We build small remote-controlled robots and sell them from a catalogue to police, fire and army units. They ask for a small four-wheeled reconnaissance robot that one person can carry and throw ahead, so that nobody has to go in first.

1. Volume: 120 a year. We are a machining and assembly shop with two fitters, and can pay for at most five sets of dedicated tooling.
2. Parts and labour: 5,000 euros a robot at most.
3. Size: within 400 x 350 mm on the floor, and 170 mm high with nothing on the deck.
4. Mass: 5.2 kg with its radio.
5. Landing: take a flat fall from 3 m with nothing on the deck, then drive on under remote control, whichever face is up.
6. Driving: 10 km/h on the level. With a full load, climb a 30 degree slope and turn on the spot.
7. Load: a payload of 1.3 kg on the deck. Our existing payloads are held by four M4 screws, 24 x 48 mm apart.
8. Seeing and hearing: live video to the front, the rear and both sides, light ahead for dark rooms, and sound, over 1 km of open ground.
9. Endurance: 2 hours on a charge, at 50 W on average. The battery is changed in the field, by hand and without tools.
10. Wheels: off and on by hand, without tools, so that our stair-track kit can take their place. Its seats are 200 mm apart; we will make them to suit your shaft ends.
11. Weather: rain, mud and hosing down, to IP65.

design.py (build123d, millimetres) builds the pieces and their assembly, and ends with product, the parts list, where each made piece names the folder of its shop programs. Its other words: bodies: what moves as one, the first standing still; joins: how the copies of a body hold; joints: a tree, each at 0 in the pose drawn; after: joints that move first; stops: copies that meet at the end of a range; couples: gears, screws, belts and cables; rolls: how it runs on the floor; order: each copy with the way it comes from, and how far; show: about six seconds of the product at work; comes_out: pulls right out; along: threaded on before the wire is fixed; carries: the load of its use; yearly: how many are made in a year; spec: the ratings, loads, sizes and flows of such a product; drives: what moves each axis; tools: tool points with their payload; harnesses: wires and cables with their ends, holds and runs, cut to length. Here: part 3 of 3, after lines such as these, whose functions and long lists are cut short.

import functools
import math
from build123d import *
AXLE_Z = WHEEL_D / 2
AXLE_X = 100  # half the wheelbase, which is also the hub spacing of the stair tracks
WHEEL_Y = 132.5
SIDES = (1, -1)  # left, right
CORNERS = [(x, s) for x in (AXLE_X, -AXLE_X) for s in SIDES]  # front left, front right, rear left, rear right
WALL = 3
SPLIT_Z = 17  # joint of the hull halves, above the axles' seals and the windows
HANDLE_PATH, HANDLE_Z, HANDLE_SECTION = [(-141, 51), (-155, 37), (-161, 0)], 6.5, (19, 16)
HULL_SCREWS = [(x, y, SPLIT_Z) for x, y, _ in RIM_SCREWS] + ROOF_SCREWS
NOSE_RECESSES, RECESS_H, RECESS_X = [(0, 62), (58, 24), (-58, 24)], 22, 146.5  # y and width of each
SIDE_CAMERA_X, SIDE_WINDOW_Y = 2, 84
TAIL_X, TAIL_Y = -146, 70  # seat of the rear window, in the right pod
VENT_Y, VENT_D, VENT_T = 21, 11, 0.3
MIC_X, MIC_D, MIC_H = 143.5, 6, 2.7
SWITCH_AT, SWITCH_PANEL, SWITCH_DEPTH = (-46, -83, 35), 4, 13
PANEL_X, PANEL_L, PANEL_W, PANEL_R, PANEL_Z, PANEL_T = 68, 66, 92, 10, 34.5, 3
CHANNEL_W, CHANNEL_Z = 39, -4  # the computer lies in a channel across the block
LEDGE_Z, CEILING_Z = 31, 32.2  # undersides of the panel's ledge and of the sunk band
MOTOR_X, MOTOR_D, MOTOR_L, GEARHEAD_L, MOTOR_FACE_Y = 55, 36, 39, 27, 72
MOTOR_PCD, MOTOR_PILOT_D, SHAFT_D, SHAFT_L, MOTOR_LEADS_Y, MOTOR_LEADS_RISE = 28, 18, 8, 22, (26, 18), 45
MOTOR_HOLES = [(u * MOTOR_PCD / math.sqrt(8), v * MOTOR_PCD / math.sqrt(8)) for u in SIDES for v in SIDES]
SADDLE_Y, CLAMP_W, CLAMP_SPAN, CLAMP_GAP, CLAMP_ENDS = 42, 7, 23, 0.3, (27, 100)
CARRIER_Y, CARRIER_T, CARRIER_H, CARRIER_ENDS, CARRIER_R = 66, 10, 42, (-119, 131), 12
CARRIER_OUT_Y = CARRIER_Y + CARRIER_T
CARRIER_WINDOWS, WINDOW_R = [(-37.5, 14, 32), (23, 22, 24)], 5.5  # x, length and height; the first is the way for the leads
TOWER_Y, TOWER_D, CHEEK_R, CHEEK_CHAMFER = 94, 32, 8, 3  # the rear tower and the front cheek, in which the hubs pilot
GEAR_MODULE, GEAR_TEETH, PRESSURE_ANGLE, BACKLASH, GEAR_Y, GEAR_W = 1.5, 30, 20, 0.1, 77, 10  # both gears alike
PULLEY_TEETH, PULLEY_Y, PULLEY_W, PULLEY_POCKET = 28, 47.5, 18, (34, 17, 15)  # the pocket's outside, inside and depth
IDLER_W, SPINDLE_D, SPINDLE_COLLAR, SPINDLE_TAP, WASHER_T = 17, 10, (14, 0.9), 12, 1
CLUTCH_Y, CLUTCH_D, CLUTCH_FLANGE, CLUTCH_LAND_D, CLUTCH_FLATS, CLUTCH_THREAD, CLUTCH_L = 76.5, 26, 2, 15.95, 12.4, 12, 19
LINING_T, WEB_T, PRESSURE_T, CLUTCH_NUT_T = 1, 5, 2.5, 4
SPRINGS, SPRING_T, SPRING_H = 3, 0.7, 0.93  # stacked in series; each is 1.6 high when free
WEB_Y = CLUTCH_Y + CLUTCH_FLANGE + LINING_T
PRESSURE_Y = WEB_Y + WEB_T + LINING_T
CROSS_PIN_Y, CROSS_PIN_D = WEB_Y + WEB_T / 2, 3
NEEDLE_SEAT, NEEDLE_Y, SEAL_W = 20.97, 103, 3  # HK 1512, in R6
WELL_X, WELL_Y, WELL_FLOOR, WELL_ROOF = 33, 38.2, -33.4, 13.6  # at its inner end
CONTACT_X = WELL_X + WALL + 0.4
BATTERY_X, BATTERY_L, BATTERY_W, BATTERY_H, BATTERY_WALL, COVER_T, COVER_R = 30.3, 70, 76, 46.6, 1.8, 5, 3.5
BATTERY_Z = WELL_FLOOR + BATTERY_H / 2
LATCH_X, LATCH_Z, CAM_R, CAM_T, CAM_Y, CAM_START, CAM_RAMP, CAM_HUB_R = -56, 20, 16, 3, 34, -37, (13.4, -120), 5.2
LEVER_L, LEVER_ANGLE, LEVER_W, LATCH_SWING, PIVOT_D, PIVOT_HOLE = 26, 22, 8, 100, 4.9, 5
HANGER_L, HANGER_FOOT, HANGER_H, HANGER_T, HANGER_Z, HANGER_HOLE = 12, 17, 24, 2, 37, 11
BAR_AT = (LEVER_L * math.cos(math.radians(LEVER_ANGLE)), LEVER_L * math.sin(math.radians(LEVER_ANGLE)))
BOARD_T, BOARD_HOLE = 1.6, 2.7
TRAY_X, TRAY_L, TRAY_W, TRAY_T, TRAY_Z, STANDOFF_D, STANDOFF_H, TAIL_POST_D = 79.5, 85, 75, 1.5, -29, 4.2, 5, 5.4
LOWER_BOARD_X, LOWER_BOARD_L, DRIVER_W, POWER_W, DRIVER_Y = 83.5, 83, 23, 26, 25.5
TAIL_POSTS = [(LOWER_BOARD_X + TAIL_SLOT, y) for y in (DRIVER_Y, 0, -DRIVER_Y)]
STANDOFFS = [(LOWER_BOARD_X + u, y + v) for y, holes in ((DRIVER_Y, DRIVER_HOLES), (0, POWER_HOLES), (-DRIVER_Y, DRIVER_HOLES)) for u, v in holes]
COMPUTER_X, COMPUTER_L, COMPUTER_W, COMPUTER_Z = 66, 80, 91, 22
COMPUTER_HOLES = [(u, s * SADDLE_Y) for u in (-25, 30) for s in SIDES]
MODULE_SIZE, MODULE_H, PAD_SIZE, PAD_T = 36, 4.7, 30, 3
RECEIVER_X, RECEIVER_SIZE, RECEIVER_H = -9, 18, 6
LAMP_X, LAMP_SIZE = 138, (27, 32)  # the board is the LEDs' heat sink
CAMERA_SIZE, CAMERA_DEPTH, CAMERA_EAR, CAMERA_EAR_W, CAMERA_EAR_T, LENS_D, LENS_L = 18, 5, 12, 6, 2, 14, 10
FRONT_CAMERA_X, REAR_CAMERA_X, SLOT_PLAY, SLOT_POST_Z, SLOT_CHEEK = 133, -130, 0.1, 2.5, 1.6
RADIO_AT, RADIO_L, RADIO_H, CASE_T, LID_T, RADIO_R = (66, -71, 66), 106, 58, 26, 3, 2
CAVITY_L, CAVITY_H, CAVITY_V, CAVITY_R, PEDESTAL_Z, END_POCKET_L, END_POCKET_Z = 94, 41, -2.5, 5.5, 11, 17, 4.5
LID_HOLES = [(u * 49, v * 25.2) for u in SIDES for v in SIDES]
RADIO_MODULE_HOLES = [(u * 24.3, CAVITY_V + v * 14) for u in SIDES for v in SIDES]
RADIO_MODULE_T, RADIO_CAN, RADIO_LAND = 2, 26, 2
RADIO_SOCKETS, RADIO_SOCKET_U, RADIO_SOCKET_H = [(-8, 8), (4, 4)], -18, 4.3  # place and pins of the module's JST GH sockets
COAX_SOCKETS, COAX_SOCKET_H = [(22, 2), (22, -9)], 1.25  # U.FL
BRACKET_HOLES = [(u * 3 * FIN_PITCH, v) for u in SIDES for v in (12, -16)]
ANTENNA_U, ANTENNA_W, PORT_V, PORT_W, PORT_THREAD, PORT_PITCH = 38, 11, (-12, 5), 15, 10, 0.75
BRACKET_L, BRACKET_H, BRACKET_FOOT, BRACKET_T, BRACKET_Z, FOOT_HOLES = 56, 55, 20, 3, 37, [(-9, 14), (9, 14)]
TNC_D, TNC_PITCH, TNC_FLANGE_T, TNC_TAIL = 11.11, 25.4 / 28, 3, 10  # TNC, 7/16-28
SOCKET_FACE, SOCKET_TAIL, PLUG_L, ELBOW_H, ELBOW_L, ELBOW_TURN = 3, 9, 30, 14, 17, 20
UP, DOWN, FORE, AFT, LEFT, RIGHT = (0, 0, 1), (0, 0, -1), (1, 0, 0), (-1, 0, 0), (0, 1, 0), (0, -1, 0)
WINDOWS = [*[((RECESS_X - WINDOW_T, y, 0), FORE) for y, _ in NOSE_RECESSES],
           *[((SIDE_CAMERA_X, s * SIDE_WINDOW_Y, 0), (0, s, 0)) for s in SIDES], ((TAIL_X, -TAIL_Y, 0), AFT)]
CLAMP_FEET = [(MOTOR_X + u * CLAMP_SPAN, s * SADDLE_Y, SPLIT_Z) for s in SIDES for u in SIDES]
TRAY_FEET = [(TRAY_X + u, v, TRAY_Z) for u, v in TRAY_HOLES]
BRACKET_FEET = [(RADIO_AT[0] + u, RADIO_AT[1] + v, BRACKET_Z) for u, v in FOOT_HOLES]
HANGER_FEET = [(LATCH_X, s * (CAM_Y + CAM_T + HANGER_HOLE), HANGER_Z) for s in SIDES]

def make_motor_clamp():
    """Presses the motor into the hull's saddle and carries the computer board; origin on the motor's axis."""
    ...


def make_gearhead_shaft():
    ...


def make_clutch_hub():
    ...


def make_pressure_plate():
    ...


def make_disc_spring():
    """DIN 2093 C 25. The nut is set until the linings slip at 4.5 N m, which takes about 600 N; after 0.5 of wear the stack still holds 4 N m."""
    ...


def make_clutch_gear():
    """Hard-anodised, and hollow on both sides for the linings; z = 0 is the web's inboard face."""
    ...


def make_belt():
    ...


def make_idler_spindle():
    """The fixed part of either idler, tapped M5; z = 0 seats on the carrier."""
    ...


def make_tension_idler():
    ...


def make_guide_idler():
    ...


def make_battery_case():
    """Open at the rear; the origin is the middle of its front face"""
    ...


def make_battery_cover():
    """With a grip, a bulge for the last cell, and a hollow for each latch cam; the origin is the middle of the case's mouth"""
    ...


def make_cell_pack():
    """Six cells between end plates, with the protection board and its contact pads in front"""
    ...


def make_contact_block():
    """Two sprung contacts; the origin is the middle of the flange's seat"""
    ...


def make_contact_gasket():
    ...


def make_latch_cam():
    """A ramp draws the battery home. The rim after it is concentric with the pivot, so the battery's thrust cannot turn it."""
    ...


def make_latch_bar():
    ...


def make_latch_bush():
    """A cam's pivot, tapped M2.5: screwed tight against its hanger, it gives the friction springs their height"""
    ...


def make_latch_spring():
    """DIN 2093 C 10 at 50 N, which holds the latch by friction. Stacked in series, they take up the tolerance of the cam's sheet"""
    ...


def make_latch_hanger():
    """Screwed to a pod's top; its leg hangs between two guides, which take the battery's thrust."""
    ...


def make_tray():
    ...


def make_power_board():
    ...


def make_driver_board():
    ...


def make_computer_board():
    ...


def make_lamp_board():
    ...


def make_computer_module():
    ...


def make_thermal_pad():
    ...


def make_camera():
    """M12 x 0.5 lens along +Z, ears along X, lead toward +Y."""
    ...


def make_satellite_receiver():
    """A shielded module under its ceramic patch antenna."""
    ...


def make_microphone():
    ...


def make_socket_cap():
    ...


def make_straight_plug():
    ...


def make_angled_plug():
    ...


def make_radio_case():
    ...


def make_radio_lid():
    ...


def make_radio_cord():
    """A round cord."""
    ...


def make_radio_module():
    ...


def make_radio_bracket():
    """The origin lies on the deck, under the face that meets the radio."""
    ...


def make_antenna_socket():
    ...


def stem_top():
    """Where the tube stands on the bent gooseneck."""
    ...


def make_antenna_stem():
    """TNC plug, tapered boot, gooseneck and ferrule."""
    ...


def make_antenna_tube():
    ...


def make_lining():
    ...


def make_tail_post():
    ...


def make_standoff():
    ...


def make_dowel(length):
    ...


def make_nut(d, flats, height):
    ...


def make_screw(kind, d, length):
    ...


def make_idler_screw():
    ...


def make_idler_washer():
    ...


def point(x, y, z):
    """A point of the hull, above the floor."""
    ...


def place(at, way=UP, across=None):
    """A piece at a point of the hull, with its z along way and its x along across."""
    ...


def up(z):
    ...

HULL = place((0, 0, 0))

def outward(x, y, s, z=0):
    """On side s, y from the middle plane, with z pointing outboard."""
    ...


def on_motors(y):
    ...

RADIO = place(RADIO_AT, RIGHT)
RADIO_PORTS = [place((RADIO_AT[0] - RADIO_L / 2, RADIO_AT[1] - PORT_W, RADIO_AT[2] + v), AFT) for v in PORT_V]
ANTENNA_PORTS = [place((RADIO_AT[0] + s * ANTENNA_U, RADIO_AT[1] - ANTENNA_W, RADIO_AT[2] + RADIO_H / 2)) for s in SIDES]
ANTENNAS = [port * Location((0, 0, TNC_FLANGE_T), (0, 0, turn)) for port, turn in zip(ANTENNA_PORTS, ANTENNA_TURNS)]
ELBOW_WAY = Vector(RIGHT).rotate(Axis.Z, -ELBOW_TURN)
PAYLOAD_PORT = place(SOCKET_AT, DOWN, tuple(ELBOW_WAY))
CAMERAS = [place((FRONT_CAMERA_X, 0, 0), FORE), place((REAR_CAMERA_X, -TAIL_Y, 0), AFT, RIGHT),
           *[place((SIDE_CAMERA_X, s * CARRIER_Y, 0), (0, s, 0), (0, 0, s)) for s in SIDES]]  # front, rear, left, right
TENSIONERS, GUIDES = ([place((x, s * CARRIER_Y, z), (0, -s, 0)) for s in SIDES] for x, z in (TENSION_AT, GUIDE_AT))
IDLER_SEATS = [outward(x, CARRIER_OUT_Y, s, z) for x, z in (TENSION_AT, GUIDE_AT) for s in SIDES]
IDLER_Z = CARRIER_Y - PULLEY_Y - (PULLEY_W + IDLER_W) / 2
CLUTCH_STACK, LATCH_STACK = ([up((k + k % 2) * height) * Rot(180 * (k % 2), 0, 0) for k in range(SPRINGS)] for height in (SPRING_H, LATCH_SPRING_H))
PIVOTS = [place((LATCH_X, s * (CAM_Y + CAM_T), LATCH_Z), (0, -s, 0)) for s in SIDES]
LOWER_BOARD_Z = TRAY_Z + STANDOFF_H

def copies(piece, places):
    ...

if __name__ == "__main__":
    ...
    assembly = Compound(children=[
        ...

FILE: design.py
        *copies(make_gearhead_shaft(), on_motors(MOTOR_FACE_Y)),  # Gearhead shaft
        *copies(make_screw("sunk", 3, 10), [outward(MOTOR_X + u, CARRIER_OUT_Y - 0.04, s, v) for s in SIDES for u, v in MOTOR_HOLES]),  # Motor screw
        *copies(make_motor_clamp(), [place((MOTOR_X, s * SADDLE_Y, 0)) for s in SIDES]),  # Motor clamp
        *copies(make_screw("sunk", 2.5, 10), [place((x, y, COMPUTER_Z - 0.05)) for x, y, _ in CLAMP_FEET]),  # Clamp screw
        *copies(make_clutch_hub(), on_motors(CLUTCH_Y)),  # Clutch hub
        *copies(make_dowel(14), [place((MOTOR_X, s * CROSS_PIN_Y, -7)) for s in SIDES]),  # Cross pin
        *copies(make_lining(), on_motors(WEB_Y - LINING_T) + on_motors(WEB_Y + WEB_T)),  # Lining
        *copies(make_clutch_gear(), [spot * Rot(0, 0, 180 / GEAR_TEETH) for spot in on_motors(WEB_Y)]),  # Clutch gear
        *copies(make_pressure_plate(), on_motors(PRESSURE_Y)),  # Pressure plate
        *copies(make_disc_spring(), [spot * layer for spot in on_motors(PRESSURE_Y + PRESSURE_T) for layer in CLUTCH_STACK]),  # Disc spring
        *copies(make_nut(CLUTCH_THREAD, 17, CLUTCH_NUT_T), on_motors(PRESSURE_Y + PRESSURE_T + SPRINGS * SPRING_H)),  # Clutch nut
        *copies(make_belt(), [place((0, s * (PULLEY_Y + PULLEY_W / 2), 0), RIGHT) for s in SIDES]),  # Belt
        *copies(make_idler_spindle(), TENSIONERS),  # Tension spindle
        *copies(make_tension_idler(), [spot * up(IDLER_Z) for spot in TENSIONERS]),  # Tension idler
        *copies(make_idler_spindle(), GUIDES),  # Guide spindle
        *copies(make_guide_idler(), [spot * up(IDLER_Z) for spot in GUIDES]),  # Guide idler
        *copies(make_idler_washer(), IDLER_SEATS),  # Idler washer
        *copies(make_idler_screw(), [spot * up(WASHER_T) for spot in IDLER_SEATS]),  # Idler screw
        place((BATTERY_X, 0, BATTERY_Z)) * make_battery_case(),  # Battery case-1
        place((BATTERY_X - BATTERY_L, 0, BATTERY_Z)) * make_battery_cover(),  # Battery cover-1
        place((BATTERY_X - BATTERY_WALL, 0, BATTERY_Z)) * make_cell_pack(),  # Cell pack-1
        place((CONTACT_X, 0, BATTERY_Z)) * make_contact_block(),  # Contact block-1
        place((WELL_X, 0, BATTERY_Z), AFT) * make_contact_gasket(),  # Contact gasket-1
        *copies(make_latch_cam(), [place((LATCH_X, y, LATCH_Z), RIGHT) for y in (CAM_Y + CAM_T, -CAM_Y)]),  # Latch cam
        place((LATCH_X + BAR_AT[0], 0, LATCH_Z + BAR_AT[1]), RIGHT) * make_latch_bar(),  # Latch bar-1
        *copies(make_latch_spring(), [pivot * up(CAM_T) * layer for pivot in PIVOTS for layer in LATCH_STACK]),  # Latch spring
        *copies(make_latch_bush(), PIVOTS),  # Latch bush
        *copies(make_screw("sunk", 2.5, 6), [outward(LATCH_X, CAM_Y + CAM_T + HANGER_T - 0.05, s, LATCH_Z) for s in SIDES]),  # Latch screw
        *copies(make_latch_hanger(), [place((LATCH_X, s * (CAM_Y + CAM_T), HANGER_Z + HANGER_T), DOWN, (-s, 0, 0)) for s in SIDES]),  # Latch hanger
        *copies(make_screw("button", 4, 8), [place(foot) * up(HANGER_T) for foot in HANGER_FEET]),  # Hanger screw
        place((TRAY_X, 0, TRAY_Z)) * make_tray(),  # Tray-1
        *copies(make_screw("button", 3, 5), [place(foot) * up(TRAY_T) for foot in TRAY_FEET]),  # Tray screw
        *copies(make_standoff(), [place((x, y, TRAY_Z)) for x, y in STANDOFFS]),  # Standoff
        *copies(make_tail_post(), [place((x, y, TRAY_Z)) for x, y in TAIL_POSTS]),  # Tail post
        place((LOWER_BOARD_X, 0, LOWER_BOARD_Z)) * make_power_board(),  # Power board-1
        *copies(make_driver_board(), [place((LOWER_BOARD_X, s * DRIVER_Y, LOWER_BOARD_Z)) for s in SIDES]),  # Driver board
        place((COMPUTER_X, 0, COMPUTER_Z)) * make_computer_board(),  # Computer board-1
        place((PANEL_X, 0, COMPUTER_Z + BOARD_T)) * make_computer_module(),  # Computer module-1
        place((PANEL_X, 0, PANEL_Z + CHANNEL_Z - PAD_T)) * make_thermal_pad(),  # Thermal pad-1
        *copies(make_screw("button", 2.5, 6), [*[place((x, y, LOWER_BOARD_Z + BOARD_T)) for x, y in STANDOFFS],
                                               *[place((COMPUTER_X + u, v, COMPUTER_Z + BOARD_T)) for u, v in COMPUTER_HOLES],
                                               *[RADIO * Location((u, v, PEDESTAL_Z + RADIO_MODULE_T)) for u, v in RADIO_MODULE_HOLES]]),  # Board screw
        *copies(make_camera(), CAMERAS),  # Camera
        *copies(make_lamp_board(), [place((LAMP_X - BOARD_T, y, 0), FORE, (0, y, 0)) for y, _ in NOSE_RECESSES[1:]]),  # Lamp board
        *copies(make_screw("cap", 2, 8), [place((SIDE_CAMERA_X, s * CARRIER_Y, v * CAMERA_EAR), (0, -s, 0)) * up(CAMERA_EAR_T) for s in SIDES for v in SIDES]),  # Camera screw
        place((MIC_X, VENT_Y, 0), FORE) * make_microphone(),  # Microphone-1
        place((RECEIVER_X, 0, SPLIT_Z)) * make_satellite_receiver(),  # Satellite receiver-1
        RADIO * make_radio_case(),  # Radio case-1
        RADIO * make_radio_cord(),  # Radio cord-1
        RADIO * up(CASE_T) * make_radio_lid(),  # Radio lid-1
        *copies(make_screw("sunk", 2.5, 8), [RADIO * Location((u, v, CASE_T + LID_T - 0.05)) for u, v in LID_HOLES]),  # Lid screw
        RADIO * up(PEDESTAL_Z) * make_radio_module(),  # Radio module-1
        place((*RADIO_AT[:2], BRACKET_Z)) * make_radio_bracket(),  # Radio bracket-1
        *copies(make_screw("button", 3, 10), [place((RADIO_AT[0] + u, RADIO_AT[1] + BRACKET_T, RADIO_AT[2] + v), LEFT) for u, v in BRACKET_HOLES]),  # Bracket screw
        *copies(make_screw("button", 4, 8), [place(foot) * up(BRACKET_T) for foot in BRACKET_FEET]),  # Foot screw
        *copies(make_antenna_socket(), ANTENNA_PORTS),  # Antenna socket
        *copies(make_antenna_stem(), ANTENNAS),  # Antenna stem
        *copies(make_antenna_tube(), [spot * stem_top() for spot in ANTENNAS]),  # Antenna tube
        RADIO_PORTS[0] * up(SOCKET_FACE) * make_straight_plug(),  # Straight plug-1
        RADIO_PORTS[1] * up(SOCKET_FACE) * make_socket_cap(),  # Socket cap-1
        PAYLOAD_PORT * up(SOCKET_FACE) * make_angled_plug(),  # Angled plug-1
    ])


# ---------------------------------------------------------------- Pieces

def made(name, material, finish, **more):
    return {name: {"folder": name.lower().replace(" ", "_"), "material": material, "finish": finish, **more}}


def bought(name, what, material=None, finish=None, grams=None, **more):
    given = {"material": material, "finish": finish, "grams": grams}
    return {name: {"bought": what, **{key: value for key, value in given.items() if value}, **more}}


def thread(male, d, pitch, start, way, length):
    return {"male": male, "d": d, "pitch": pitch, "from": list(start), "to": list(Vector(start) + Vector(way) * length)}


ALU, SHEET_ALU, STAINLESS = "aluminium 6061-T6", "aluminium 5052-H32", "stainless steel 303"
BLACK, PAINTED, ANODISED, BRIGHT = "#222428 plastic", "#191b20 paint", "anodised aluminium", "stainless steel"
GEARMOTOR = "brushless external-rotor planetary gear motor 36 mm, 22 V, 150 W, 15:1, 530 rpm idle, 2.2 N m at 460 rpm, Hall sensors and encoder, cross-drilled shaft"
NEEDLES = "drawn cup needle bearing HK1512, 15 x 21 x 12"
TENSIONER = "plain idler pulley 28 x 17 with two ball bearings, on a spindle tapped M5"
GUIDE = "toothed idler pulley HTD 5M, 16 teeth, 17 wide, with two ball bearings, on a spindle tapped M5"
SPINDLE_THREADS = [thread(False, 5, 0.8, (0, 0, 0), UP, SPINDLE_TAP)]
SOCKET_THREADS = [thread(True, PORT_THREAD, PORT_PITCH, (0, 0, 0), DOWN, SOCKET_TAIL), thread(False, 8, 1, (0, 0, SOCKET_FACE), DOWN, 7)]
ANTENNA = "omni antenna 2.4 GHz, 4 dBi, on a gooseneck with TNC plug"
PIECES = {
    **made("Lower hull", "PA6-GF30", BLACK), **made("Upper hull", "PA6-GF30", BLACK),
    **made("Handle", "PA12", BLACK), **made("Nose bumper", "PA12", BLACK), **made("Deck panel", ALU, "#6c6f68 paint"),
    **made("Panel gasket", "foam", "black foam"), **made("Window", "PC", "clear"),
    **made("Wheel centre", "TPU", "black plastic"), **made("Tyre", "rubber NR", "black rubber"), **made("Tyre insert", "foam", "grey foam"),
    **made("Axle", "case-hardening steel 16MnCr5", "nickel"), **made("Hub", ALU, ANODISED), **made("Axle spacer", ALU, "aluminium"),
    **made("Carrier", ALU, "aluminium"), **made("Motor clamp", ALU, "aluminium"),
    **made("Clutch hub", STAINLESS, BRIGHT), **made("Clutch gear", ALU, ANODISED), **made("Pressure plate", "stainless steel 304", BRIGHT),
    **made("Axle gear", "acetal (POM)", "white plastic"), **made("Axle pulley", ALU, ANODISED),
    **made("Battery case", "PA12", BLACK), **made("Battery cover", "PA12", BLACK), **made("Contact gasket", "foam", "black foam"),
    **made("Latch cam", ALU, f"black {ANODISED}"), **made("Latch hanger", "stainless steel 304", "blackened steel"),
    **made("Latch bar", ALU, ANODISED), **made("Latch bush", STAINLESS, BRIGHT), **made("Tray", SHEET_ALU, "aluminium"),
    **made("Power board", "FR4", "green"), **made("Driver board", "FR4", "green"), **made("Computer board", "FR4", "green"), **made("Lamp board", "FR4", "white"),
    **made("Radio case", ALU, PAINTED), **made("Radio lid", SHEET_ALU, PAINTED), **made("Radio bracket", SHEET_ALU, PAINTED),
    **bought("Gearhead", GEARMOTOR, "steel", "steel", 135, threads=[thread(False, 3, 0.5, (u, v, 0), DOWN, 7) for u, v in MOTOR_HOLES]),
    **bought("Motor", GEARMOTOR, "steel", "black paint", 150), **bought("Gearhead shaft", GEARMOTOR, "steel C45", "steel", 13),
    **bought("Pulley flange", "timing pulley flange 47 x 37 x 1, for staking", "aluminium 6061", "aluminium", 1.8),
    **bought("Belt", "timing belt round-tooth 5 mm, 15 wide, endless, 560 long, 112 teeth", "rubber", "black rubber", 29, flexible=True),
    **bought("Tension idler", TENSIONER, "PA6", "black plastic", 17), **bought("Tension spindle", TENSIONER, "steel", "zinc steel", 9, threads=SPINDLE_THREADS),
    **bought("Guide idler", GUIDE, "aluminium 6061", "aluminium", 16), **bought("Guide spindle", GUIDE, "steel", "zinc steel", 9, threads=SPINDLE_THREADS),
    **bought("Lining", "clutch friction washer 26 x 16.2 x 1", "phenolic laminate", "brown plastic", 0.7),
    **bought("Disc spring", "disc spring 25 x 12.2 x 0.7, series C, free height 1.6", "spring steel", "blackened steel", 2.05),
    **bought("Clutch nut", "thin lock nut M12x1, hexagon 17, 4 thick", "steel", "zinc steel", 4.5, threads=[thread(False, CLUTCH_THREAD, 1, (0, 0, 0), UP, CLUTCH_NUT_T)]),
    **bought("Bearing outer", "BEARING 6903"), **bought("Bearing inner", "BEARING 6903"),
    **bought("Needle cup", NEEDLES, "case-hardened sheet steel", "bright steel", 6.05),
    **bought("Needle cage", NEEDLES, "bearing steel 100Cr6 needles in a steel cage", "bright steel", 4.95),
    **bought("Lip seal", "rotary shaft seal 15 x 21 x 3, type G, nbr", "rubber", "black rubber", 1.3),
    **bought("Hub O-ring", "ORING 24x2"), **bought("Pulley clip", "DIN6799 8"),
    **bought("Bore circlip", "bore circlip DIN 472 30 x 1.2, groove 31.4 x 1.3", "spring steel", "blackened steel", 2, flexible=True),
    **bought("Release pin", "detent pin 5 x 18 with ring, pulls out at 30 N, stainless", "stainless steel 304", BRIGHT, 5.5),
    **bought("Carrier dowel", "ISO2338 3x10"), **bought("Cross pin", "ISO2338 3x14"),
    **bought("Hull cord", "closed-cell silicone foam sealing cord 2 mm, spliced endless", "foam", "black foam", 1.5),
    **bought("Radio cord", "silicone sealing cord 1.5 mm, spliced to a ring 273 long", "silicone", "black rubber", 0.6),
    **bought("Vent", "self-adhesive membrane vent 11 mm on a polyester carrier, IP67", "PET", "black plastic", 0.05),
    **bought("Cell pack", "lithium-ion pack 6S1P 21700, 21.6 V 5 Ah 108 Wh, 30 A, with protection board and thermistor", "lithium-ion cells", "blue plastic", 440),
    **bought("Contact block", "sealed spring contact block, 2 poles, 30 A, stroke 2.5, with leads", "PBT-GF30", "black plastic", 5),
    **bought("Computer module", "solder-down Linux computer module 36 x 36, 5 V 4 W", "FR4", "nickel", 14),
    **bought("Thermal pad", "self-adhesive soft thermal gap pad 30 x 30 x 3", "silicone", "grey rubber", 7),
    **bought("Camera", "USB camera module 18 x 18, M12 lens, 80 degrees, 5 V 0.6 W, with lead", "ABS", "black plastic", 7),
    **bought("Microphone", "electret microphone capsule 6 x 2.7, with leads, -42 dB", "aluminium", "aluminium", 0.3),
    **bought("Satellite receiver", "GPS receiver module with patch antenna 18 x 18 x 6, 5 V 50 mA, serial, with lead", "FR4", "beige plastic", 5),
    **bought("Main switch", "panel rotary switch 12 mm, off-on with detents, 2 A, with round rubber knob, IP67", "PA6", "black rubber", 9, threads=[thread(True, 12, 0.75, (0, 0, 0), DOWN, 10)]),
    **bought("Switch nut", "thin panel nut M12x0.75, hexagon 14, 2 thick, brass", "brass", "nickel", 1, threads=[thread(False, 12, 0.75, (0, 0, 0), UP, 2)]),
    **bought("Socket", "circular connector M8 A, 8 pins, panel, front mount, 30 V, 1.5 A, IP67 with its O-ring, with leads", "brass", "blackened steel", 6, threads=SOCKET_THREADS),
    # the radio's lead does not go into the four-pin socket
    **bought("Service socket", "circular connector M8 A, 4 pins, panel, front mount, 30 V, 4 A, IP67 with its O-ring, with leads", "brass", "blackened steel", 6, threads=SOCKET_THREADS),
    **bought("Socket nut", "thin panel nut M10x0.75, hexagon 12, 2 thick, brass", "brass", "nickel", 0.8, threads=[thread(False, PORT_THREAD, PORT_PITCH, (0, 0, 0), UP, 2)]),
    **bought("Straight plug", "circular cable plug M8 A, 8 pins, straight", "PA6", "black plastic", 9, threads=[thread(True, 8, 1, (0, 0, 0), DOWN, 6)]),
    **bought("Angled plug", "circular cable plug M8 A, 8 pins, angled", "PA6", "black plastic", 9, threads=[thread(True, 8, 1, (0, 0, 0), DOWN, 6)]),
    **bought("Socket cap", "screw cap for M8 socket", "PA6", "black plastic", 1, threads=[thread(True, 8, 1, (0, 0, 0), DOWN, 6)]),
    **bought("Radio module", "2x2 MIMO mesh radio module 56 x 36, 12 V 8 W, Ethernet", "aluminium", "nickel", 45),

    **bought("Antenna socket", "TNC bulkhead socket, 50 ohm, IP67 with its O-ring, with U.FL pigtail", "brass", "nickel", 13,
             threads=[thread(True, PORT_THREAD, PORT_PITCH, (0, 0, 0), DOWN, TNC_TAIL), thread(True, TNC_D, TNC_PITCH, (0, 0, TNC_FLANGE_T), UP, 9)]),
    **bought("Antenna stem", ANTENNA, "steel", "black plastic", 45, threads=[thread(False, TNC_D, TNC_PITCH, (0, 0, 0), UP, 9.6)]),
    **bought("Antenna tube", ANTENNA, "glass-fibre", "black plastic", 55),
    **bought("Latch spring", "disc spring 10 x 5.2 x 0.25, series C, free height 0.55, stainless", "stainless spring steel 301", BRIGHT, 0.11),
    **bought("Sealing washer", "self-centring bonded seal 4.1 x 7.2 x 1, stainless ring with NBR lip", "stainless steel 304", BRIGHT, 0.15),
    **bought("Standoff", "STANDOFF M2.5x5"), **bought("Tail post", "self-clinching keyhole standoff 5.4 x 5, for 1.6 boards", "stainless steel 303", BRIGHT, 1.1),
    **bought("Insert M4", "INSERT M4x6"), **bought("Carrier insert", "INSERT M4x8"), **bought("Hub insert", "INSERT M3x5"),
    **bought("Insert M3", "INSERT M3x4"), **bought("Clamp insert", "INSERT M2.5x6"),
    **bought("Hull screw", "ISO4762 M4x10", finish=BRIGHT),
    **bought("Handle screw", "ISO7380 M4x10", finish="blackened steel"), **bought("Bumper screw", "ISO7380 M3x6", finish="blackened steel"),
    **bought("Panel screw", "ISO7380 M3x6", finish=BRIGHT), **bought("Hub screw", "ISO4762 M3x8", finish=BRIGHT),
    **bought("Carrier screw", "ISO4762 M4x50"), **bought("Motor screw", "ISO10642 M3x10"), **bought("Clamp screw", "ISO10642 M2.5x10"),
    **bought("Idler screw", "ISO4017 M5x20"), **bought("Idler washer", "ISO7089 M5"), **bought("Tray screw", "ISO7380 M3x5"), **bought("Board screw", "ISO7380 M2.5x6"),
    **bought("Camera screw", "ISO4762 M2x8"), **bought("Lid screw", "ISO10642 M2.5x8", finish="blackened steel"),
    **bought("Bracket screw", "ISO7380 M3x10", finish=BRIGHT), **bought("Foot screw", "ISO7380 M4x8", finish="blackened steel"),
    **bought("Latch screw", "ISO10642 M2.5x6", finish=BRIGHT), **bought("Hanger screw", "ISO7380 M4x8", finish=BRIGHT),
}


# ---------------------------------------------------------------- Bodies, joins and order

def named(piece, *numbers):
    return [f"{piece}-{n}" for n in numbers]


def run_of(piece, first, count):
    return named(piece, *range(first, first + count))


def each(n, *pieces):
    return [f"{piece}-{n}" for piece in pieces]


def spring_stack(n, piece="Disc spring"):
    return run_of(piece, SPRINGS * (n - 1) + 1, SPRINGS)


WHEELS = {1: "front left wheel", 2: "front right wheel", 3: "rear left wheel", 4: "rear right wheel"}
HANDS = {1: "left", 2: "right"}
IDLERS = {"Tension": TENSIONERS, "Guide": GUIDES}
LOWER, UPPER = "Lower hull-1", "Upper hull-1"
BODIES = {
    "hull": [LOWER],
    **{name: [*each(n, "Axle", "Wheel centre", "Tyre", "Tyre insert", "Release pin", "Pulley clip", "Axle pulley", "Bearing inner", "Needle cage"),
              *named("Pulley flange", n, n + 4), f"Axle gear-{n}" if n in HANDS else f"Axle spacer-{n - 2}"] for n, name in WHEELS.items()},
    **{f"{hand} drive": [*each(n, "Gearhead shaft", "Clutch hub", "Cross pin", "Clutch gear", "Pressure plate", "Clutch nut"), *named("Lining", n, n + 2), *spring_stack(n)]
       for n, hand in HANDS.items()},
    **{f"{hand} {kind.lower()} idler": [f"{kind} idler-{n}"] for kind in IDLERS for n, hand in HANDS.items()},
    "latch": [*named("Latch cam", 1, 2), "Latch bar-1"],
    "battery": each(1, "Battery case", "Battery cover", "Cell pack"),
}
LOWER_INSERTS = [*run_of("Insert M4", 7, len(HULL_SCREWS)), *run_of("Carrier insert", 1, 6), *run_of("Insert M3", 1, 4), *run_of("Clamp insert", 1, 4)]
UPPER_INSERTS = [*run_of("Insert M4", 3, 4), *run_of("Insert M3", 5, 4)]
TRAY_POSTS = run_of("Standoff", 1, len(STANDOFFS)) + run_of("Tail post", 1, len(TAIL_POSTS))
# Every machine screw carries a thread-locking patch.
JOINS = [
    # the inserts are knurled and set hot, and the tray's posts clinch into it
    *[[insert, LOWER, "press"] for insert in LOWER_INSERTS + run_of("Hub insert", 1, 16) + named("Insert M4", 1, 2) + named("Insert M3", 9, 10)],
    *[[insert, UPPER, "press"] for insert in UPPER_INSERTS],
    *[[standoff, "Tray-1", "press"] for standoff in TRAY_POSTS],
    *[[piece, LOWER, "glue"] for piece in [*run_of("Window", 1, 6), *named("Vent", 1, 2), "Microphone-1", "Contact block-1", "Contact gasket-1", "Satellite receiver-1"]],
    # a release pin snaps by its sprung ball
    *[join for n in WHEELS for join in (
        [f"Tyre-{n}", f"Wheel centre-{n}", "glue"], [f"Release pin-{n}", f"Axle-{n}", "snap"], [f"Lip seal-{n}", f"Hub-{n}", "press"],
        [f"Needle cup-{n}", f"Hub-{n}", "press"], [f"Bearing inner-{n}", f"Axle pulley-{n}", "press"],
        *[[f"Axle pulley-{n}", flange, "stake"] for flange in named("Pulley flange", n, n + 4)],
        [f"Bearing outer-{n}", f"Carrier-{2 - n % 2}", "press"], [f"Carrier dowel-{n}", f"Carrier-{(n + 1) // 2}", "press"])],
    *[join for n in HANDS for join in ([f"Cross pin-{n}", f"Clutch hub-{n}", "press"], ["Latch bar-1", f"Latch cam-{n}", "press"])],
    ["Battery cover-1", "Battery case-1", "glue"], ["Cell pack-1", "Battery case-1", "glue"],
    ["Computer module-1", "Computer board-1", "solder"], ["Thermal pad-1", "Deck panel-1", "glue"],
]


def put(names, way=None, travel=30, **more):
    return {"put": [names] if isinstance(names, str) else names, **({"from": list(way), "travel": travel} if way else {}), **more}


def group(name, *steps):
    return {"group": name, "steps": list(steps)}


def captive_screw(screw, washer, way):
    """A screw goes in with its washer already on it."""
    return [group(f"{screw} with washer", put(screw), put(washer, -Vector(way))), put(f"@{screw} with washer", way)]


def drive_steps(n, s):
    """A drive is built whole on its carrier, and its clutch and belt are set there. In the hull a spanner reaches the clutch's nut and the idler's screw from above."""
    out, inboard = (0, s, 0), (0, -s, 0)
    return [
        group(f"{HANDS[n]} carrier", put(f"Carrier-{n}"), put(named("Carrier dowel", 2 * n - 1, 2 * n), DOWN),
              *[step for k in (n, n + 2) for step in (put(each(k, "Bearing outer", "Bearing inner"), inboard), put(f"Bore circlip-{k}", inboard))],
              put(f"Axle gear-{n}", path=[[0, s * 1.25, 0], [0, 0, 50]]),
              *[step for k in (n, n + 2) for step in (
                  group(f"pulley {k}", put(f"Axle pulley-{k}"), put(f"Pulley flange-{k}", inboard), put(f"Pulley flange-{k + 4}", out)), put(f"@pulley {k}", inboard))],
              put(each(n, "Gearhead", "Motor", "Gearhead shaft"), inboard, 40), put(run_of("Motor screw", 4 * n - 3, 4), out),
              put(f"Camera-{n + 2}", inboard), put(named("Camera screw", 2 * n - 1, 2 * n), inboard),
              put(f"Clutch hub-{n}", out), put(f"Lining-{n}", out), put(f"Cross pin-{n}", UP),
              *[put(copy, out) for copy in (f"Clutch gear-{n}", f"Lining-{n + 2}", f"Pressure plate-{n}", *spring_stack(n), f"Clutch nut-{n}")],
              put(each(n, "Guide spindle", "Guide idler"), inboard), *captive_screw(*each(n + 2, "Idler screw", "Idler washer"), out),
              put(f"Belt-{n}", in_place="wound"),
              put(each(n, "Tension spindle", "Tension idler"), UP), *captive_screw(*each(n, "Idler screw", "Idler washer"), out)),
        put(f"@{HANDS[n]} carrier", UP, 70), put(run_of("Carrier screw", 3 * n - 2, 3), UP, 60),
    ]


def axle_steps(n, s):
    """An axle slides through the hull's side into its pulley, and the hub goes over it into the carrier's pilot."""
    out, inboard = (0, s, 0), (0, -s, 0)
    return [
        *([] if n in HANDS else [put(f"Axle spacer-{n - 2}", out, 40)]), put(f"Axle-{n}", out, 70), put(f"Pulley clip-{n}", UP, 40),
        group(f"hub {n}", put(f"Hub-{n}"), put(f"Hub O-ring-{n}", inboard), put(f"Lip seal-{n}", inboard, 40), put(each(n, "Needle cup", "Needle cage"), inboard, 40)),
        put(f"@hub {n}", out, 60), put(run_of("Hub screw", 4 * n - 3, 4), out),
    ]


def pivot_steps(n, s):
    out, inboard = (0, s, 0), (0, -s, 0)
    springs = [put(spring, out) for spring in reversed(spring_stack(n, "Latch spring"))]
    return [put(f"Latch cam-{n}", out), group(f"pivot {n}", put(f"Latch bush-{n}"), *springs), put(f"@pivot {n}", inboard, 15),
            put(f"Latch hanger-{n}", out), put(f"Latch screw-{n}", out)]


def wheel_steps(n, s):
    """Insert and tyre are stretched over the rim's lip."""
    return [group(f"wheel {n}", put(f"Wheel centre-{n}"), put(f"Tyre insert-{n}", (0, s, 0), 50), put(f"Tyre-{n}", (0, s, 0), 50)),
            put(f"@wheel {n}", (0, s, 0), 50), put(f"Release pin-{n}", path=[[0, 0, 25], [0, -s * 4, 0], [0, 0, 3], [0, -s * 6, 0]])]


SIDE_OF = dict(zip(WHEELS, (s for _, s in CORNERS)))
ORDER = [
    put(LOWER), put(LOWER_INSERTS, UP, 60), put(named("Insert M4", 1, 2), AFT), put("Handle-1", AFT), put(named("Handle screw", 1, 2), AFT),
    *[put(run_of("Hub insert", 4 * n - 3, 4), (0, s, 0)) for n, s in SIDE_OF.items()],
    *[put(f"Window-{n}", way) for n, (_, way) in enumerate(WINDOWS, 1)], put("Microphone-1", FORE), put(named("Vent", 1, 2), FORE),
    put("Contact gasket-1", AFT, 70), put("Contact block-1", path=[[10, 0, 0], [0, 0, 60]]),
    put("Socket-1", DOWN, 40), put("Socket nut-1", UP), put([*named("Camera", 1, 2), *named("Lamp board", 1, 2)], UP),
    group("tray", put("Tray-1"), put(TRAY_POSTS, DOWN)), put("@tray", path=[[2, 0, 0], [0, 0, 70]]), put(run_of("Tray screw", 1, 4), UP, 60),
    put(["Power board-1", *named("Driver board", 1, 2)], path=[[4, 0, 0], [0, 0, 4], [-6, 0, 0], [0, 0, 60]],
        turn={"at": point(LOWER_BOARD_X - LOWER_BOARD_L / 2, 0, LOWER_BOARD_Z), "axis": list(RIGHT), "angle": 1.8}),
    put(run_of("Board screw", 1, len(STANDOFFS)), UP, 60),
    *[step for n in HANDS for step in drive_steps(n, SIDE_OF[n])],
    *[step for n, s in SIDE_OF.items() for step in axle_steps(n, s)],
    put(named("Motor clamp", 1, 2), UP), put(run_of("Clamp screw", 1, 4), UP),
    put("Satellite receiver-1", UP),
    group("computer", put("Computer board-1"), put("Computer module-1", UP)), put("@computer", UP), put(run_of("Board screw", len(STANDOFFS) + 1, 4), UP),
    group("top", put(UPPER), put(UPPER_INSERTS, UP), put("Main switch-1", UP), put("Switch nut-1", DOWN), put("Hull cord-1", DOWN)), put("@top", UP, 50),
    *[step for n in range(1, len(HULL_SCREWS) + 1) for step in captive_screw(*each(n, "Hull screw", "Sealing washer"), UP)],
    put(named("Insert M3", 9, 10), FORE), put("Nose bumper-1", FORE), put(named("Bumper screw", 1, 2), FORE),
    put("Panel gasket-1", UP), group("panel", put("Deck panel-1"), put("Thermal pad-1", DOWN)), put("@panel", UP), put(run_of("Panel screw", 1, 4), UP),
    group("radio", put("Radio case-1"), put(named("Antenna socket", 1, 2), UP), put(["Socket-2", "Service socket-1"], AFT),
          put("Radio module-1", RIGHT), put(run_of("Board screw", len(STANDOFFS) + 5, 4), RIGHT),
          put("Radio cord-1", RIGHT), put("Radio lid-1", RIGHT), put(run_of("Lid screw", 1, 4), RIGHT),
          put("Radio bracket-1", LEFT), put(run_of("Bracket screw", 1, 4), LEFT)),
    put("@radio", UP), put(named("Foot screw", 1, 2), UP, 70),
    *[put(each(n, "Antenna stem", "Antenna tube"), UP) for n in HANDS], put(["Straight plug-1", "Socket cap-1"], AFT, 10), put("Angled plug-1", DOWN, 40),
    group("battery", put("Battery case-1"), put("Cell pack-1", AFT, 80), put("Battery cover-1", AFT)),
    put("@battery", path=[[-62, 0, 0], [0, 0, -70]]),
    group("latch", put("Latch bar-1"), *[step for n in HANDS for step in pivot_steps(n, SIDE_OF[n])]), put("@latch", UP), put(named("Hanger screw", 1, 2), UP),
    *[step for n, s in SIDE_OF.items() for step in wheel_steps(n, s)],
]



# the pins of each kind of plug, from 1 on
PACK_NETS, FEED_NETS, PHASE_NETS = ["GND", "PACK"], ["GND", "VBAT"], ["U", "V", "W"]
SENSOR_NETS = ["+5V", "GND", "HALL_U", "HALL_V", "HALL_W", "ENC_A", "ENC_B"]
CONTROL_NETS = ["GND", "PWM", "DIR", "BRAKE", "FAULT", "ENC_A", "ENC_B", "+5V"]
RAIL_NETS = ["+5V", "+5V", "GND", "GND", "GND", "+12V", "SWITCH", "LAMP", "VSENSE", "GND"]
LAMP_NETS, MIC_NETS, SWITCH_NETS = ["+12V", "LAMP_RETURN"], ["MIC", "GND"], ["SWITCH", "GND"]
CAMERA_NETS, RECEIVER_NETS = ["+5V", "USB_DM", "USB_DP", "GND"], ["+5V", "GNSS_RX", "GNSS_TX", "GND"]
PAYLOAD_NETS = ["+12V", "+12V", "GND", "GND", "ETH_TXP", "ETH_TXN", "ETH_RXP", "ETH_RXN"]


def numbered(nets, n):
    """The nets of the n-th plug of a kind on one board."""
    return [net if net in ("+5V", "GND") else f"{net}{n}" for net in nets]


def header(board, ref, **more):
    return {"board": board, "ref": ref, **more}


def end(copy, by, at, out, **more):
    return {"on": copy, "by": by, "at": point(*at), "out": list(out), **more}


def taped(copy, at, along):
    return {"by": "tape", "on": copy, "at": point(*at), "along": list(along)}


def tied(copy, at, along):
    return {"tie": copy, "at": point(*at), "along": list(along)}


def on_hull(spot, *at):
    """The point of the hull where a placed piece has its own point."""
    return tuple((HULL.inverse() * spot * Location(at)).position)


def wires(nets, size, colours, amps, far_nets=None):
    """Pin to pin; a wire in a supply's or a phase's net carries amps."""
    return [[net if net == far else f"{net}>{far}", f"a.{n}", f"b.{n}", f"{size} {colour}", amps if net[0] == "+" or far in PACK_NETS + FEED_NETS + PHASE_NETS else 0.02]
            for n, (net, far, colour) in enumerate(zip(nets, far_nets or nets, colours.split()), 1)]


def harness(name, after, a, way, b, cover=None, **conductors):
    """One run from end a to end b. Its way lists free lengths, points and holds."""
    holds = {f"h{k}": step for k, step in enumerate(way) if isinstance(step, dict)}
    via = [f"h{k}" if isinstance(step, dict) else point(*step) if isinstance(step, tuple) else step for k, step in enumerate(way)]
    return {"name": name, "after": after, "ends": {"a": a, "b": b}, "holds": holds, "runs": [{"via": ["a", *via, "b"], **({"cover": cover} if cover else {})}], **conductors}


POWER, COMPUTER, RADIO_MODULE = "Power board-1", "Computer board-1", "Radio module-1"
MAIN, HEAVY, LIGHT, FINE = "AWG12 silicone", "AWG16 silicone", "AWG26 PTFE", "AWG28 PTFE"
USB_COLOURS, PAYLOAD_COLOURS = "red white green black", "red red black black orange yellow green blue"
WELL_SIDE_Y, LEAD_D = WELL_Y + WALL + 2, 4.9
HANDLE_TIES = [tied("Handle-1", (HANDLE_PATH[-1][0], y, HANDLE_Z + (HANDLE_SECTION[0] + LEAD_D) / 2 + 0.15), LEFT) for y in (-12, 4)]


def camera_lead(name, n, at, out, way, ref):
    return harness(name, "@computer", end(f"Camera-{n}", "lead", at, out), way, header(COMPUTER, ref, keyed="label"), "twisted",
                   wires=wires(CAMERA_NETS, FINE, USB_COLOURS, 0.12, numbered(CAMERA_NETS, n)))


def pod_way(n, length):
    """From a pod's tail: over the carrier's tower, through its window between the belt's runs, and up the well's wall."""
    s, carrier = SIDE_OF[n], f"Carrier-{n}"
    return [length, (-121, s * 80, 19), taped(carrier, (-AXLE_X, s * 84, TOWER_D / 2 + 1.6), FORE), 65, (-70, s * 83, 19),
            tied(carrier, (CARRIER_WINDOWS[0][0], s * (CARRIER_OUT_Y + 2), 18), FORE), 95, (-31, s * 83, 12), (-36, s * 81, -5), (-38, s * 71, -11), (-34, s * 50, -11),
            taped(LOWER, (-10, s * WELL_SIDE_Y, -5), (1, 0, 1)), 72, (-4, s * 43, 12), (-3, s * 39, 23)]


def side_harnesses(n):
    s, hand, driver, motor = SIDE_OF[n], HANDS[n].capitalize(), f"Driver board-{n}", f"Motor-{n}"
    rising = Vector(FORE).rotate(Axis.Y, -MOTOR_LEADS_RISE)
    phases, sensors = (end(motor, "lead", Vector(MOTOR_X, s * y) + rising * (MOTOR_D / 2 + 1), rising) for y in MOTOR_LEADS_Y)
    return [
        harness(f"{hand} motor sensors", "Motor clamp-1", sensors, [80, (79, s * 16, 15), (90, s * 15, -5), (105, s * 16, -6), (113, s * 22, -4)], header(driver, "J3"), "twisted",
                wires=wires(SENSOR_NETS, FINE, "red black yellow green blue white grey", 0.03)),
        harness(f"{hand} motor phases", "Motor clamp-1", phases, [44, (84, s * DRIVER_Y, 18)], header(driver, "J2"), wires=wires(PHASE_NETS, HEAVY, "yellow green blue", 7)),
        harness(f"{hand} feed", "Motor clamp-1", header(POWER, f"J{n + 1}", keyed="pins; either outlet serves"), [48, (102, s * 14 - 2, 10)], header(driver, "J1", keyed="sockets"),
                wires=wires(numbered(FEED_NETS, n), HEAVY, "black red", 7, FEED_NETS)),
        harness(f"{hand} lamp lead", "Board screw-1", header(POWER, f"J{n + 4}"),
                [40, (124, s * 14, -6), (130, s * 24, -5), taped(LOWER, (134, s * 35, -2), LEFT), 19], header(f"Lamp board-{n}", "J1"), "twisted",
                wires=wires(LAMP_NETS, FINE, "red black", 0.1)),
        harness(f"{hand} control", "@computer", header(driver, "J4", keyed="label"), [52, (121, s * 29, 12)], header(COMPUTER, f"J{n + 1}", keyed="label"), "twisted",
                wires=wires(CONTROL_NETS, FINE, "black grey orange yellow green blue white red", 0.03, numbered(CONTROL_NETS, n))),
        camera_lead(f"{hand} camera lead", n + 2, (SIDE_CAMERA_X + CAMERA_SIZE / 2, s * (CARRIER_Y - CAMERA_DEPTH / 2), 0), FORE,
                    [45, (18, s * 56, -2), (12, s * 47, -2), taped(LOWER, (6, s * WELL_SIDE_Y, 12), UP), 35, (9, s * 40, 25)], f"J{n + 6}"),
    ]


def radio_lead(name, socket, n, nets, colours):
    (v, pins), tail = RADIO_SOCKETS[n], on_hull(RADIO_PORTS[n], 0, 0, -SOCKET_TAIL)
    mouth = on_hull(RADIO, RADIO_SOCKET_U, v, PEDESTAL_Z + RADIO_MODULE_T + RADIO_SOCKET_H / 2)
    return harness(name, RADIO_MODULE, end(socket, "lead", tail, FORE), [26, on_hull(RADIO, -33, PORT_V[n], 19)],
                   end(RADIO_MODULE, f"JST GH {pins}", mouth, AFT, row=list(UP)), "twisted", wires=wires(nets, LIGHT, colours, 0.35))


def pigtail(name, n, length, *points):
    mouth = on_hull(RADIO, *COAX_SOCKETS[n], PEDESTAL_Z + RADIO_MODULE_T + COAX_SOCKET_H)
    return harness(name, RADIO_MODULE, end(f"Antenna socket-{n + 1}", "lead", on_hull(ANTENNA_PORTS[n], 0, 0, -TNC_TAIL), DOWN),
                   [length, *[on_hull(RADIO, *at) for at in points]], end(RADIO_MODULE, "U.FL", mouth, RIGHT, exit=list(FORE)),
                   cables=[{"kind": "coax", "d": 1.13, "from": "a", "to": "b"}])


# Rails
#   PACK  21.6 V from the cell pack: 15 A with both drives at 150 W, and 26 A for seconds. Pack, contacts, XT60 and main fuse are rated 30 A
#   VBAT  PACK behind the main switch's transistors, which so cut the drives: a feed to each driver board, 7 A, 12.5 A for seconds, each with a 12 A fuse
#   +12V  converter on the power board, 0.9 A behind a resettable fuse: lamps by their leads, radio by the rails, payload and radio leads
#   +5V   converter on the power board, 1.4 A: computer, cameras, satellite receiver and the motors' sensors by the rails
#   +3V3  regulator on the computer board, 20 mA: drive controller, inertial sensor, watchdog and microphone
# Each motor hangs on its side's driver board by its phases; its Hall sensors and encoder take +5V through that board, by control lead and sensor lead.
# The control leads carry commands and the encoders' pulses. A driver brakes by shorting the phases unless its brake line is drawn low, so it stops
# the robot when the watchdog runs out or a lead comes off. The drive controller also brakes when the radio link is lost or VBAT passes 27 V.
# Cameras, microphone, satellite receiver and main switch each have a lead to the computer board.
HARNESSES = [
    harness("Battery lead", "Motor clamp-1", end("Contact block-1", "lead", (CONTACT_X + 2, 0, BATTERY_Z), FORE), [68, (54, 0, -5), (62, 0, 8), (72, 0, 15)],
            header(POWER, "J1"), wires=wires(PACK_NETS, MAIN, "black red", 15)),
    *side_harnesses(1), *side_harnesses(2),
    harness("Rails", "@computer", header(POWER, "J4"), [52, (118, 0, 12)], header(COMPUTER, "J1"),
            wires=wires(RAIL_NETS, LIGHT, "red red black black black yellow white blue green black", 0.9)),
    camera_lead("Front camera lead", 1, (FRONT_CAMERA_X - CAMERA_DEPTH / 2, 0, CAMERA_SIZE / 2), UP, [40, (125, -10, 21)], "J4"),
    camera_lead("Rear camera lead", 2, (REAR_CAMERA_X + CAMERA_DEPTH / 2, -TAIL_Y, CAMERA_SIZE / 2), UP, [*pod_way(2, 42), (5, -26, 25)], "J6"),
    harness("Microphone lead", "@computer", end("Microphone-1", "lead", (MIC_X, VENT_Y, 0), AFT), [50, (130, 20, 8), (121, 16, 23)], header(COMPUTER, "J5"), "twisted",
            wires=wires(MIC_NETS, FINE, "white black", 0.01)),
    harness("Receiver lead", "@computer", end("Satellite receiver-1", "lead", (RECEIVER_X + RECEIVER_SIZE / 2, 5, SPLIT_Z + 2), FORE), [27, (11, 6, 23)],
            header(COMPUTER, "J11", keyed="label"), wires=wires(RECEIVER_NETS, FINE, USB_COLOURS, 0.05)),
    harness("Payload lead", "@computer", end("Socket-1", "lead", on_hull(PAYLOAD_PORT, 0, 0, -SOCKET_TAIL), UP), [*pod_way(1, 46), (5, 25, 25)],
            header(COMPUTER, "J9"), "twisted", wires=wires(PAYLOAD_NETS, LIGHT, PAYLOAD_COLOURS, 0.35)),
    harness("Switch lead", "Switch nut-1", end("Main switch-1", "solder", Vector(SWITCH_AT) - (0, 0, SWITCH_DEPTH), DOWN),
            [55, (-38, -84, 17), (-31, -74, 26), taped(UPPER, (-17, -62, CEILING_Z - 1), (1, 1, 0)), 22, taped(UPPER, (-10, -42, CEILING_Z - 1), LEFT),
             105, (-3, -22, 30), (-3, 8, 29), (4, 16, 29), (10, 8, 29), (12, -6, 28)],
            header(COMPUTER, "J10", after="@top"), "twisted", wires=wires(SWITCH_NETS, FINE, "white black", 0.01)),
    radio_lead("Radio port", "Socket-2", 0, PAYLOAD_NETS, PAYLOAD_COLOURS), radio_lead("Service port", "Service socket-1", 1, CAMERA_NETS, USB_COLOURS),
    pigtail("Front pigtail", 0, 30, (37, 7, 13)),
    pigtail("Rear pigtail", 1, 120, (-37, 10, 14), (-28, 7, 23), (0, 1, 24), (28, -1, 22), (39, -7, 17)),
    harness("Radio lead", "Angled plug-1", end("Socket-2", "M8 8", on_hull(RADIO_PORTS[0], 0, 0, SOCKET_FACE + PLUG_L), AFT, drawn="Straight plug-1"),
            [176, (-62, -80, 55), (-105, -60, 53), (-146, -38, 34), HANDLE_TIES[0], 16, HANDLE_TIES[1], 90, (-151, 21, 19), (-143, 28, 3), (-141, 40, -16)],
            end("Socket-1", "M8 8", on_hull(PAYLOAD_PORT, ELBOW_L, 0, SOCKET_FACE + ELBOW_H), ELBOW_WAY, drawn="Angled plug-1"),
            cables=[{"kind": "8x0.14 robot cable, twisted pairs", "d": LEAD_D, "from": "a", "to": "b",
                     "cores": [[net, str(n), str(n), colour, 0.35] for n, (net, colour) in enumerate(zip(PAYLOAD_NETS, "white brown green yellow grey pink blue red".split()), 1)]}]),
]


def hinge(name, at, **more):
    return {"name": name, "type": "hinge", "on": "hull", "moves": name, "at": point(*at), "axis": list(LEFT), **more}


product = {
    "name": "Throwable reconnaissance robot",
    "yearly": 120,
    "pieces": PIECES,
    "bodies": BODIES,
    "joins": JOINS,
    "joints": [
        *[hinge(name, (x, s * NEEDLE_Y, 0)) for name, (x, s) in zip(WHEELS.values(), CORNERS)],
        *[hinge(f"{hand} drive", (MOTOR_X, SIDE_OF[n] * MOTOR_FACE_Y, 0)) for n, hand in HANDS.items()],
        *[hinge(f"{hand} {kind.lower()} idler", on_hull(spot, 0, 0, IDLER_W / 2)) for kind, spots in IDLERS.items() for hand, spot in zip(HANDS.values(), spots)],
        hinge("latch", (LATCH_X, 0, LATCH_Z), range=[-LATCH_SWING, 0], holds_by=["Latch spring-1", "Latch cam-1"]),
        {"name": "battery", "type": "slide", "on": "hull", "moves": "battery", "at": point(0, 0, BATTERY_Z), "axis": list(AFT),
         "range": [0, 60], "after": {"latch": -LATCH_SWING}, "comes_out": True},
    ],
    "stops": [
        {"joint": "latch", "at": 0, "between": ["Latch bar-1", UPPER]},
        {"joint": "latch", "at": -LATCH_SWING, "between": ["Latch cam-1", UPPER]},
        # the sprung contacts press the battery against the cams; its hard stop, the pads, lies BATTERY_PLAY further in
        {"joint": "battery", "at": 0, "between": ["Cell pack-1", "Contact block-1"]},
    ],
    "couples": [couple for n, hand in HANDS.items() for couple in (
        {"follows": f"{hand} drive", "drive": WHEELS[n], "ratio": -1, "between": each(n, "Clutch gear", "Axle gear")},
        {"follows": WHEELS[n + 2], "drive": WHEELS[n], "between": named("Axle pulley", n + 2, n), "belt": f"Belt-{n}"},
        *[{"follows": f"{hand} {kind.lower()} idler", "drive": WHEELS[n], "between": each(n, f"{kind} idler", "Axle pulley"), "belt": f"Belt-{n}", "crossed": kind == "Tension"}
          for kind in IDLERS])],
    # The rated torque is for climbs of some minutes; on the level a motor loses about 4 W, which its carrier spreads in the sealed hull.
    # The drive controller ramps the speed at 0.5 g at most: with its payload the robot would tip at 0.76 g.
    "drives": [{"joint": WHEELS[n], "by": each(n, "Gearhead", "Gearhead shaft"), "rated": 2.2, "peak": 4, "speed": 530 * 6} for n in HANDS],
    "rolls": {"along": list(FORE), "wheels": [[name, f"Tyre-{n}"] for n, name in WHEELS.items()]},
    "tools": [{"on": "Deck panel-1", "at": point(PANEL_X, 0, PANEL_Z + PANEL_T), "payload_kg": 1.3}],  # 2 kg with the radio
    "carries": [{"on": ["Deck panel-1"], "newtons": 20}],
    "order": ORDER,
    "harnesses": HARNESSES,
    "show": [
        {"light": True, "seconds": 0.3},
        {"move": {"roll": 520}, "seconds": 2},
        {"move": {"roll": 0}, "seconds": 2},
        {"move": {"latch": -LATCH_SWING}, "seconds": 0.5},
        {"move": {"battery": 45}, "seconds": 0.6},
        {"move": {"battery": 0}, "seconds": 0.6},
        {"move": {"latch": 0}, "seconds": 0.5},
    ],
    "spec": {"size": [350, 310, None], "grams": 5200, "volts": 21.6, "watts": 50, "ip": 65, "run_hours": 2,
             "mates": [["Deck panel-1", "M4"]],
             "loads": [
                 {"on": "Tyre-1", "newtons": 2000, "way": list(UP), "at": point(AXLE_X, WHEEL_Y, -AXLE_Z)},
                 {"on": "Radio case-1", "newtons": 1100, "way": list(DOWN), "at": point(*on_hull(RADIO, 0, 0, PEDESTAL_Z))},
                 {"on": "Handle-1", "newtons": 200, "way": list(AFT), "at": point(*HANDLE_PATH[-1], HANDLE_Z)},  # a throw
                 {"on": "Radio case-1", "newtons": 150, "way": list(RIGHT), "at": point(*RADIO_AT[:2], RADIO_AT[2] + RADIO_H / 2)},  # a knock
                 {"joint": "left drive", "newton_metres": 4.5},  # the clutch slips
             ]},
}
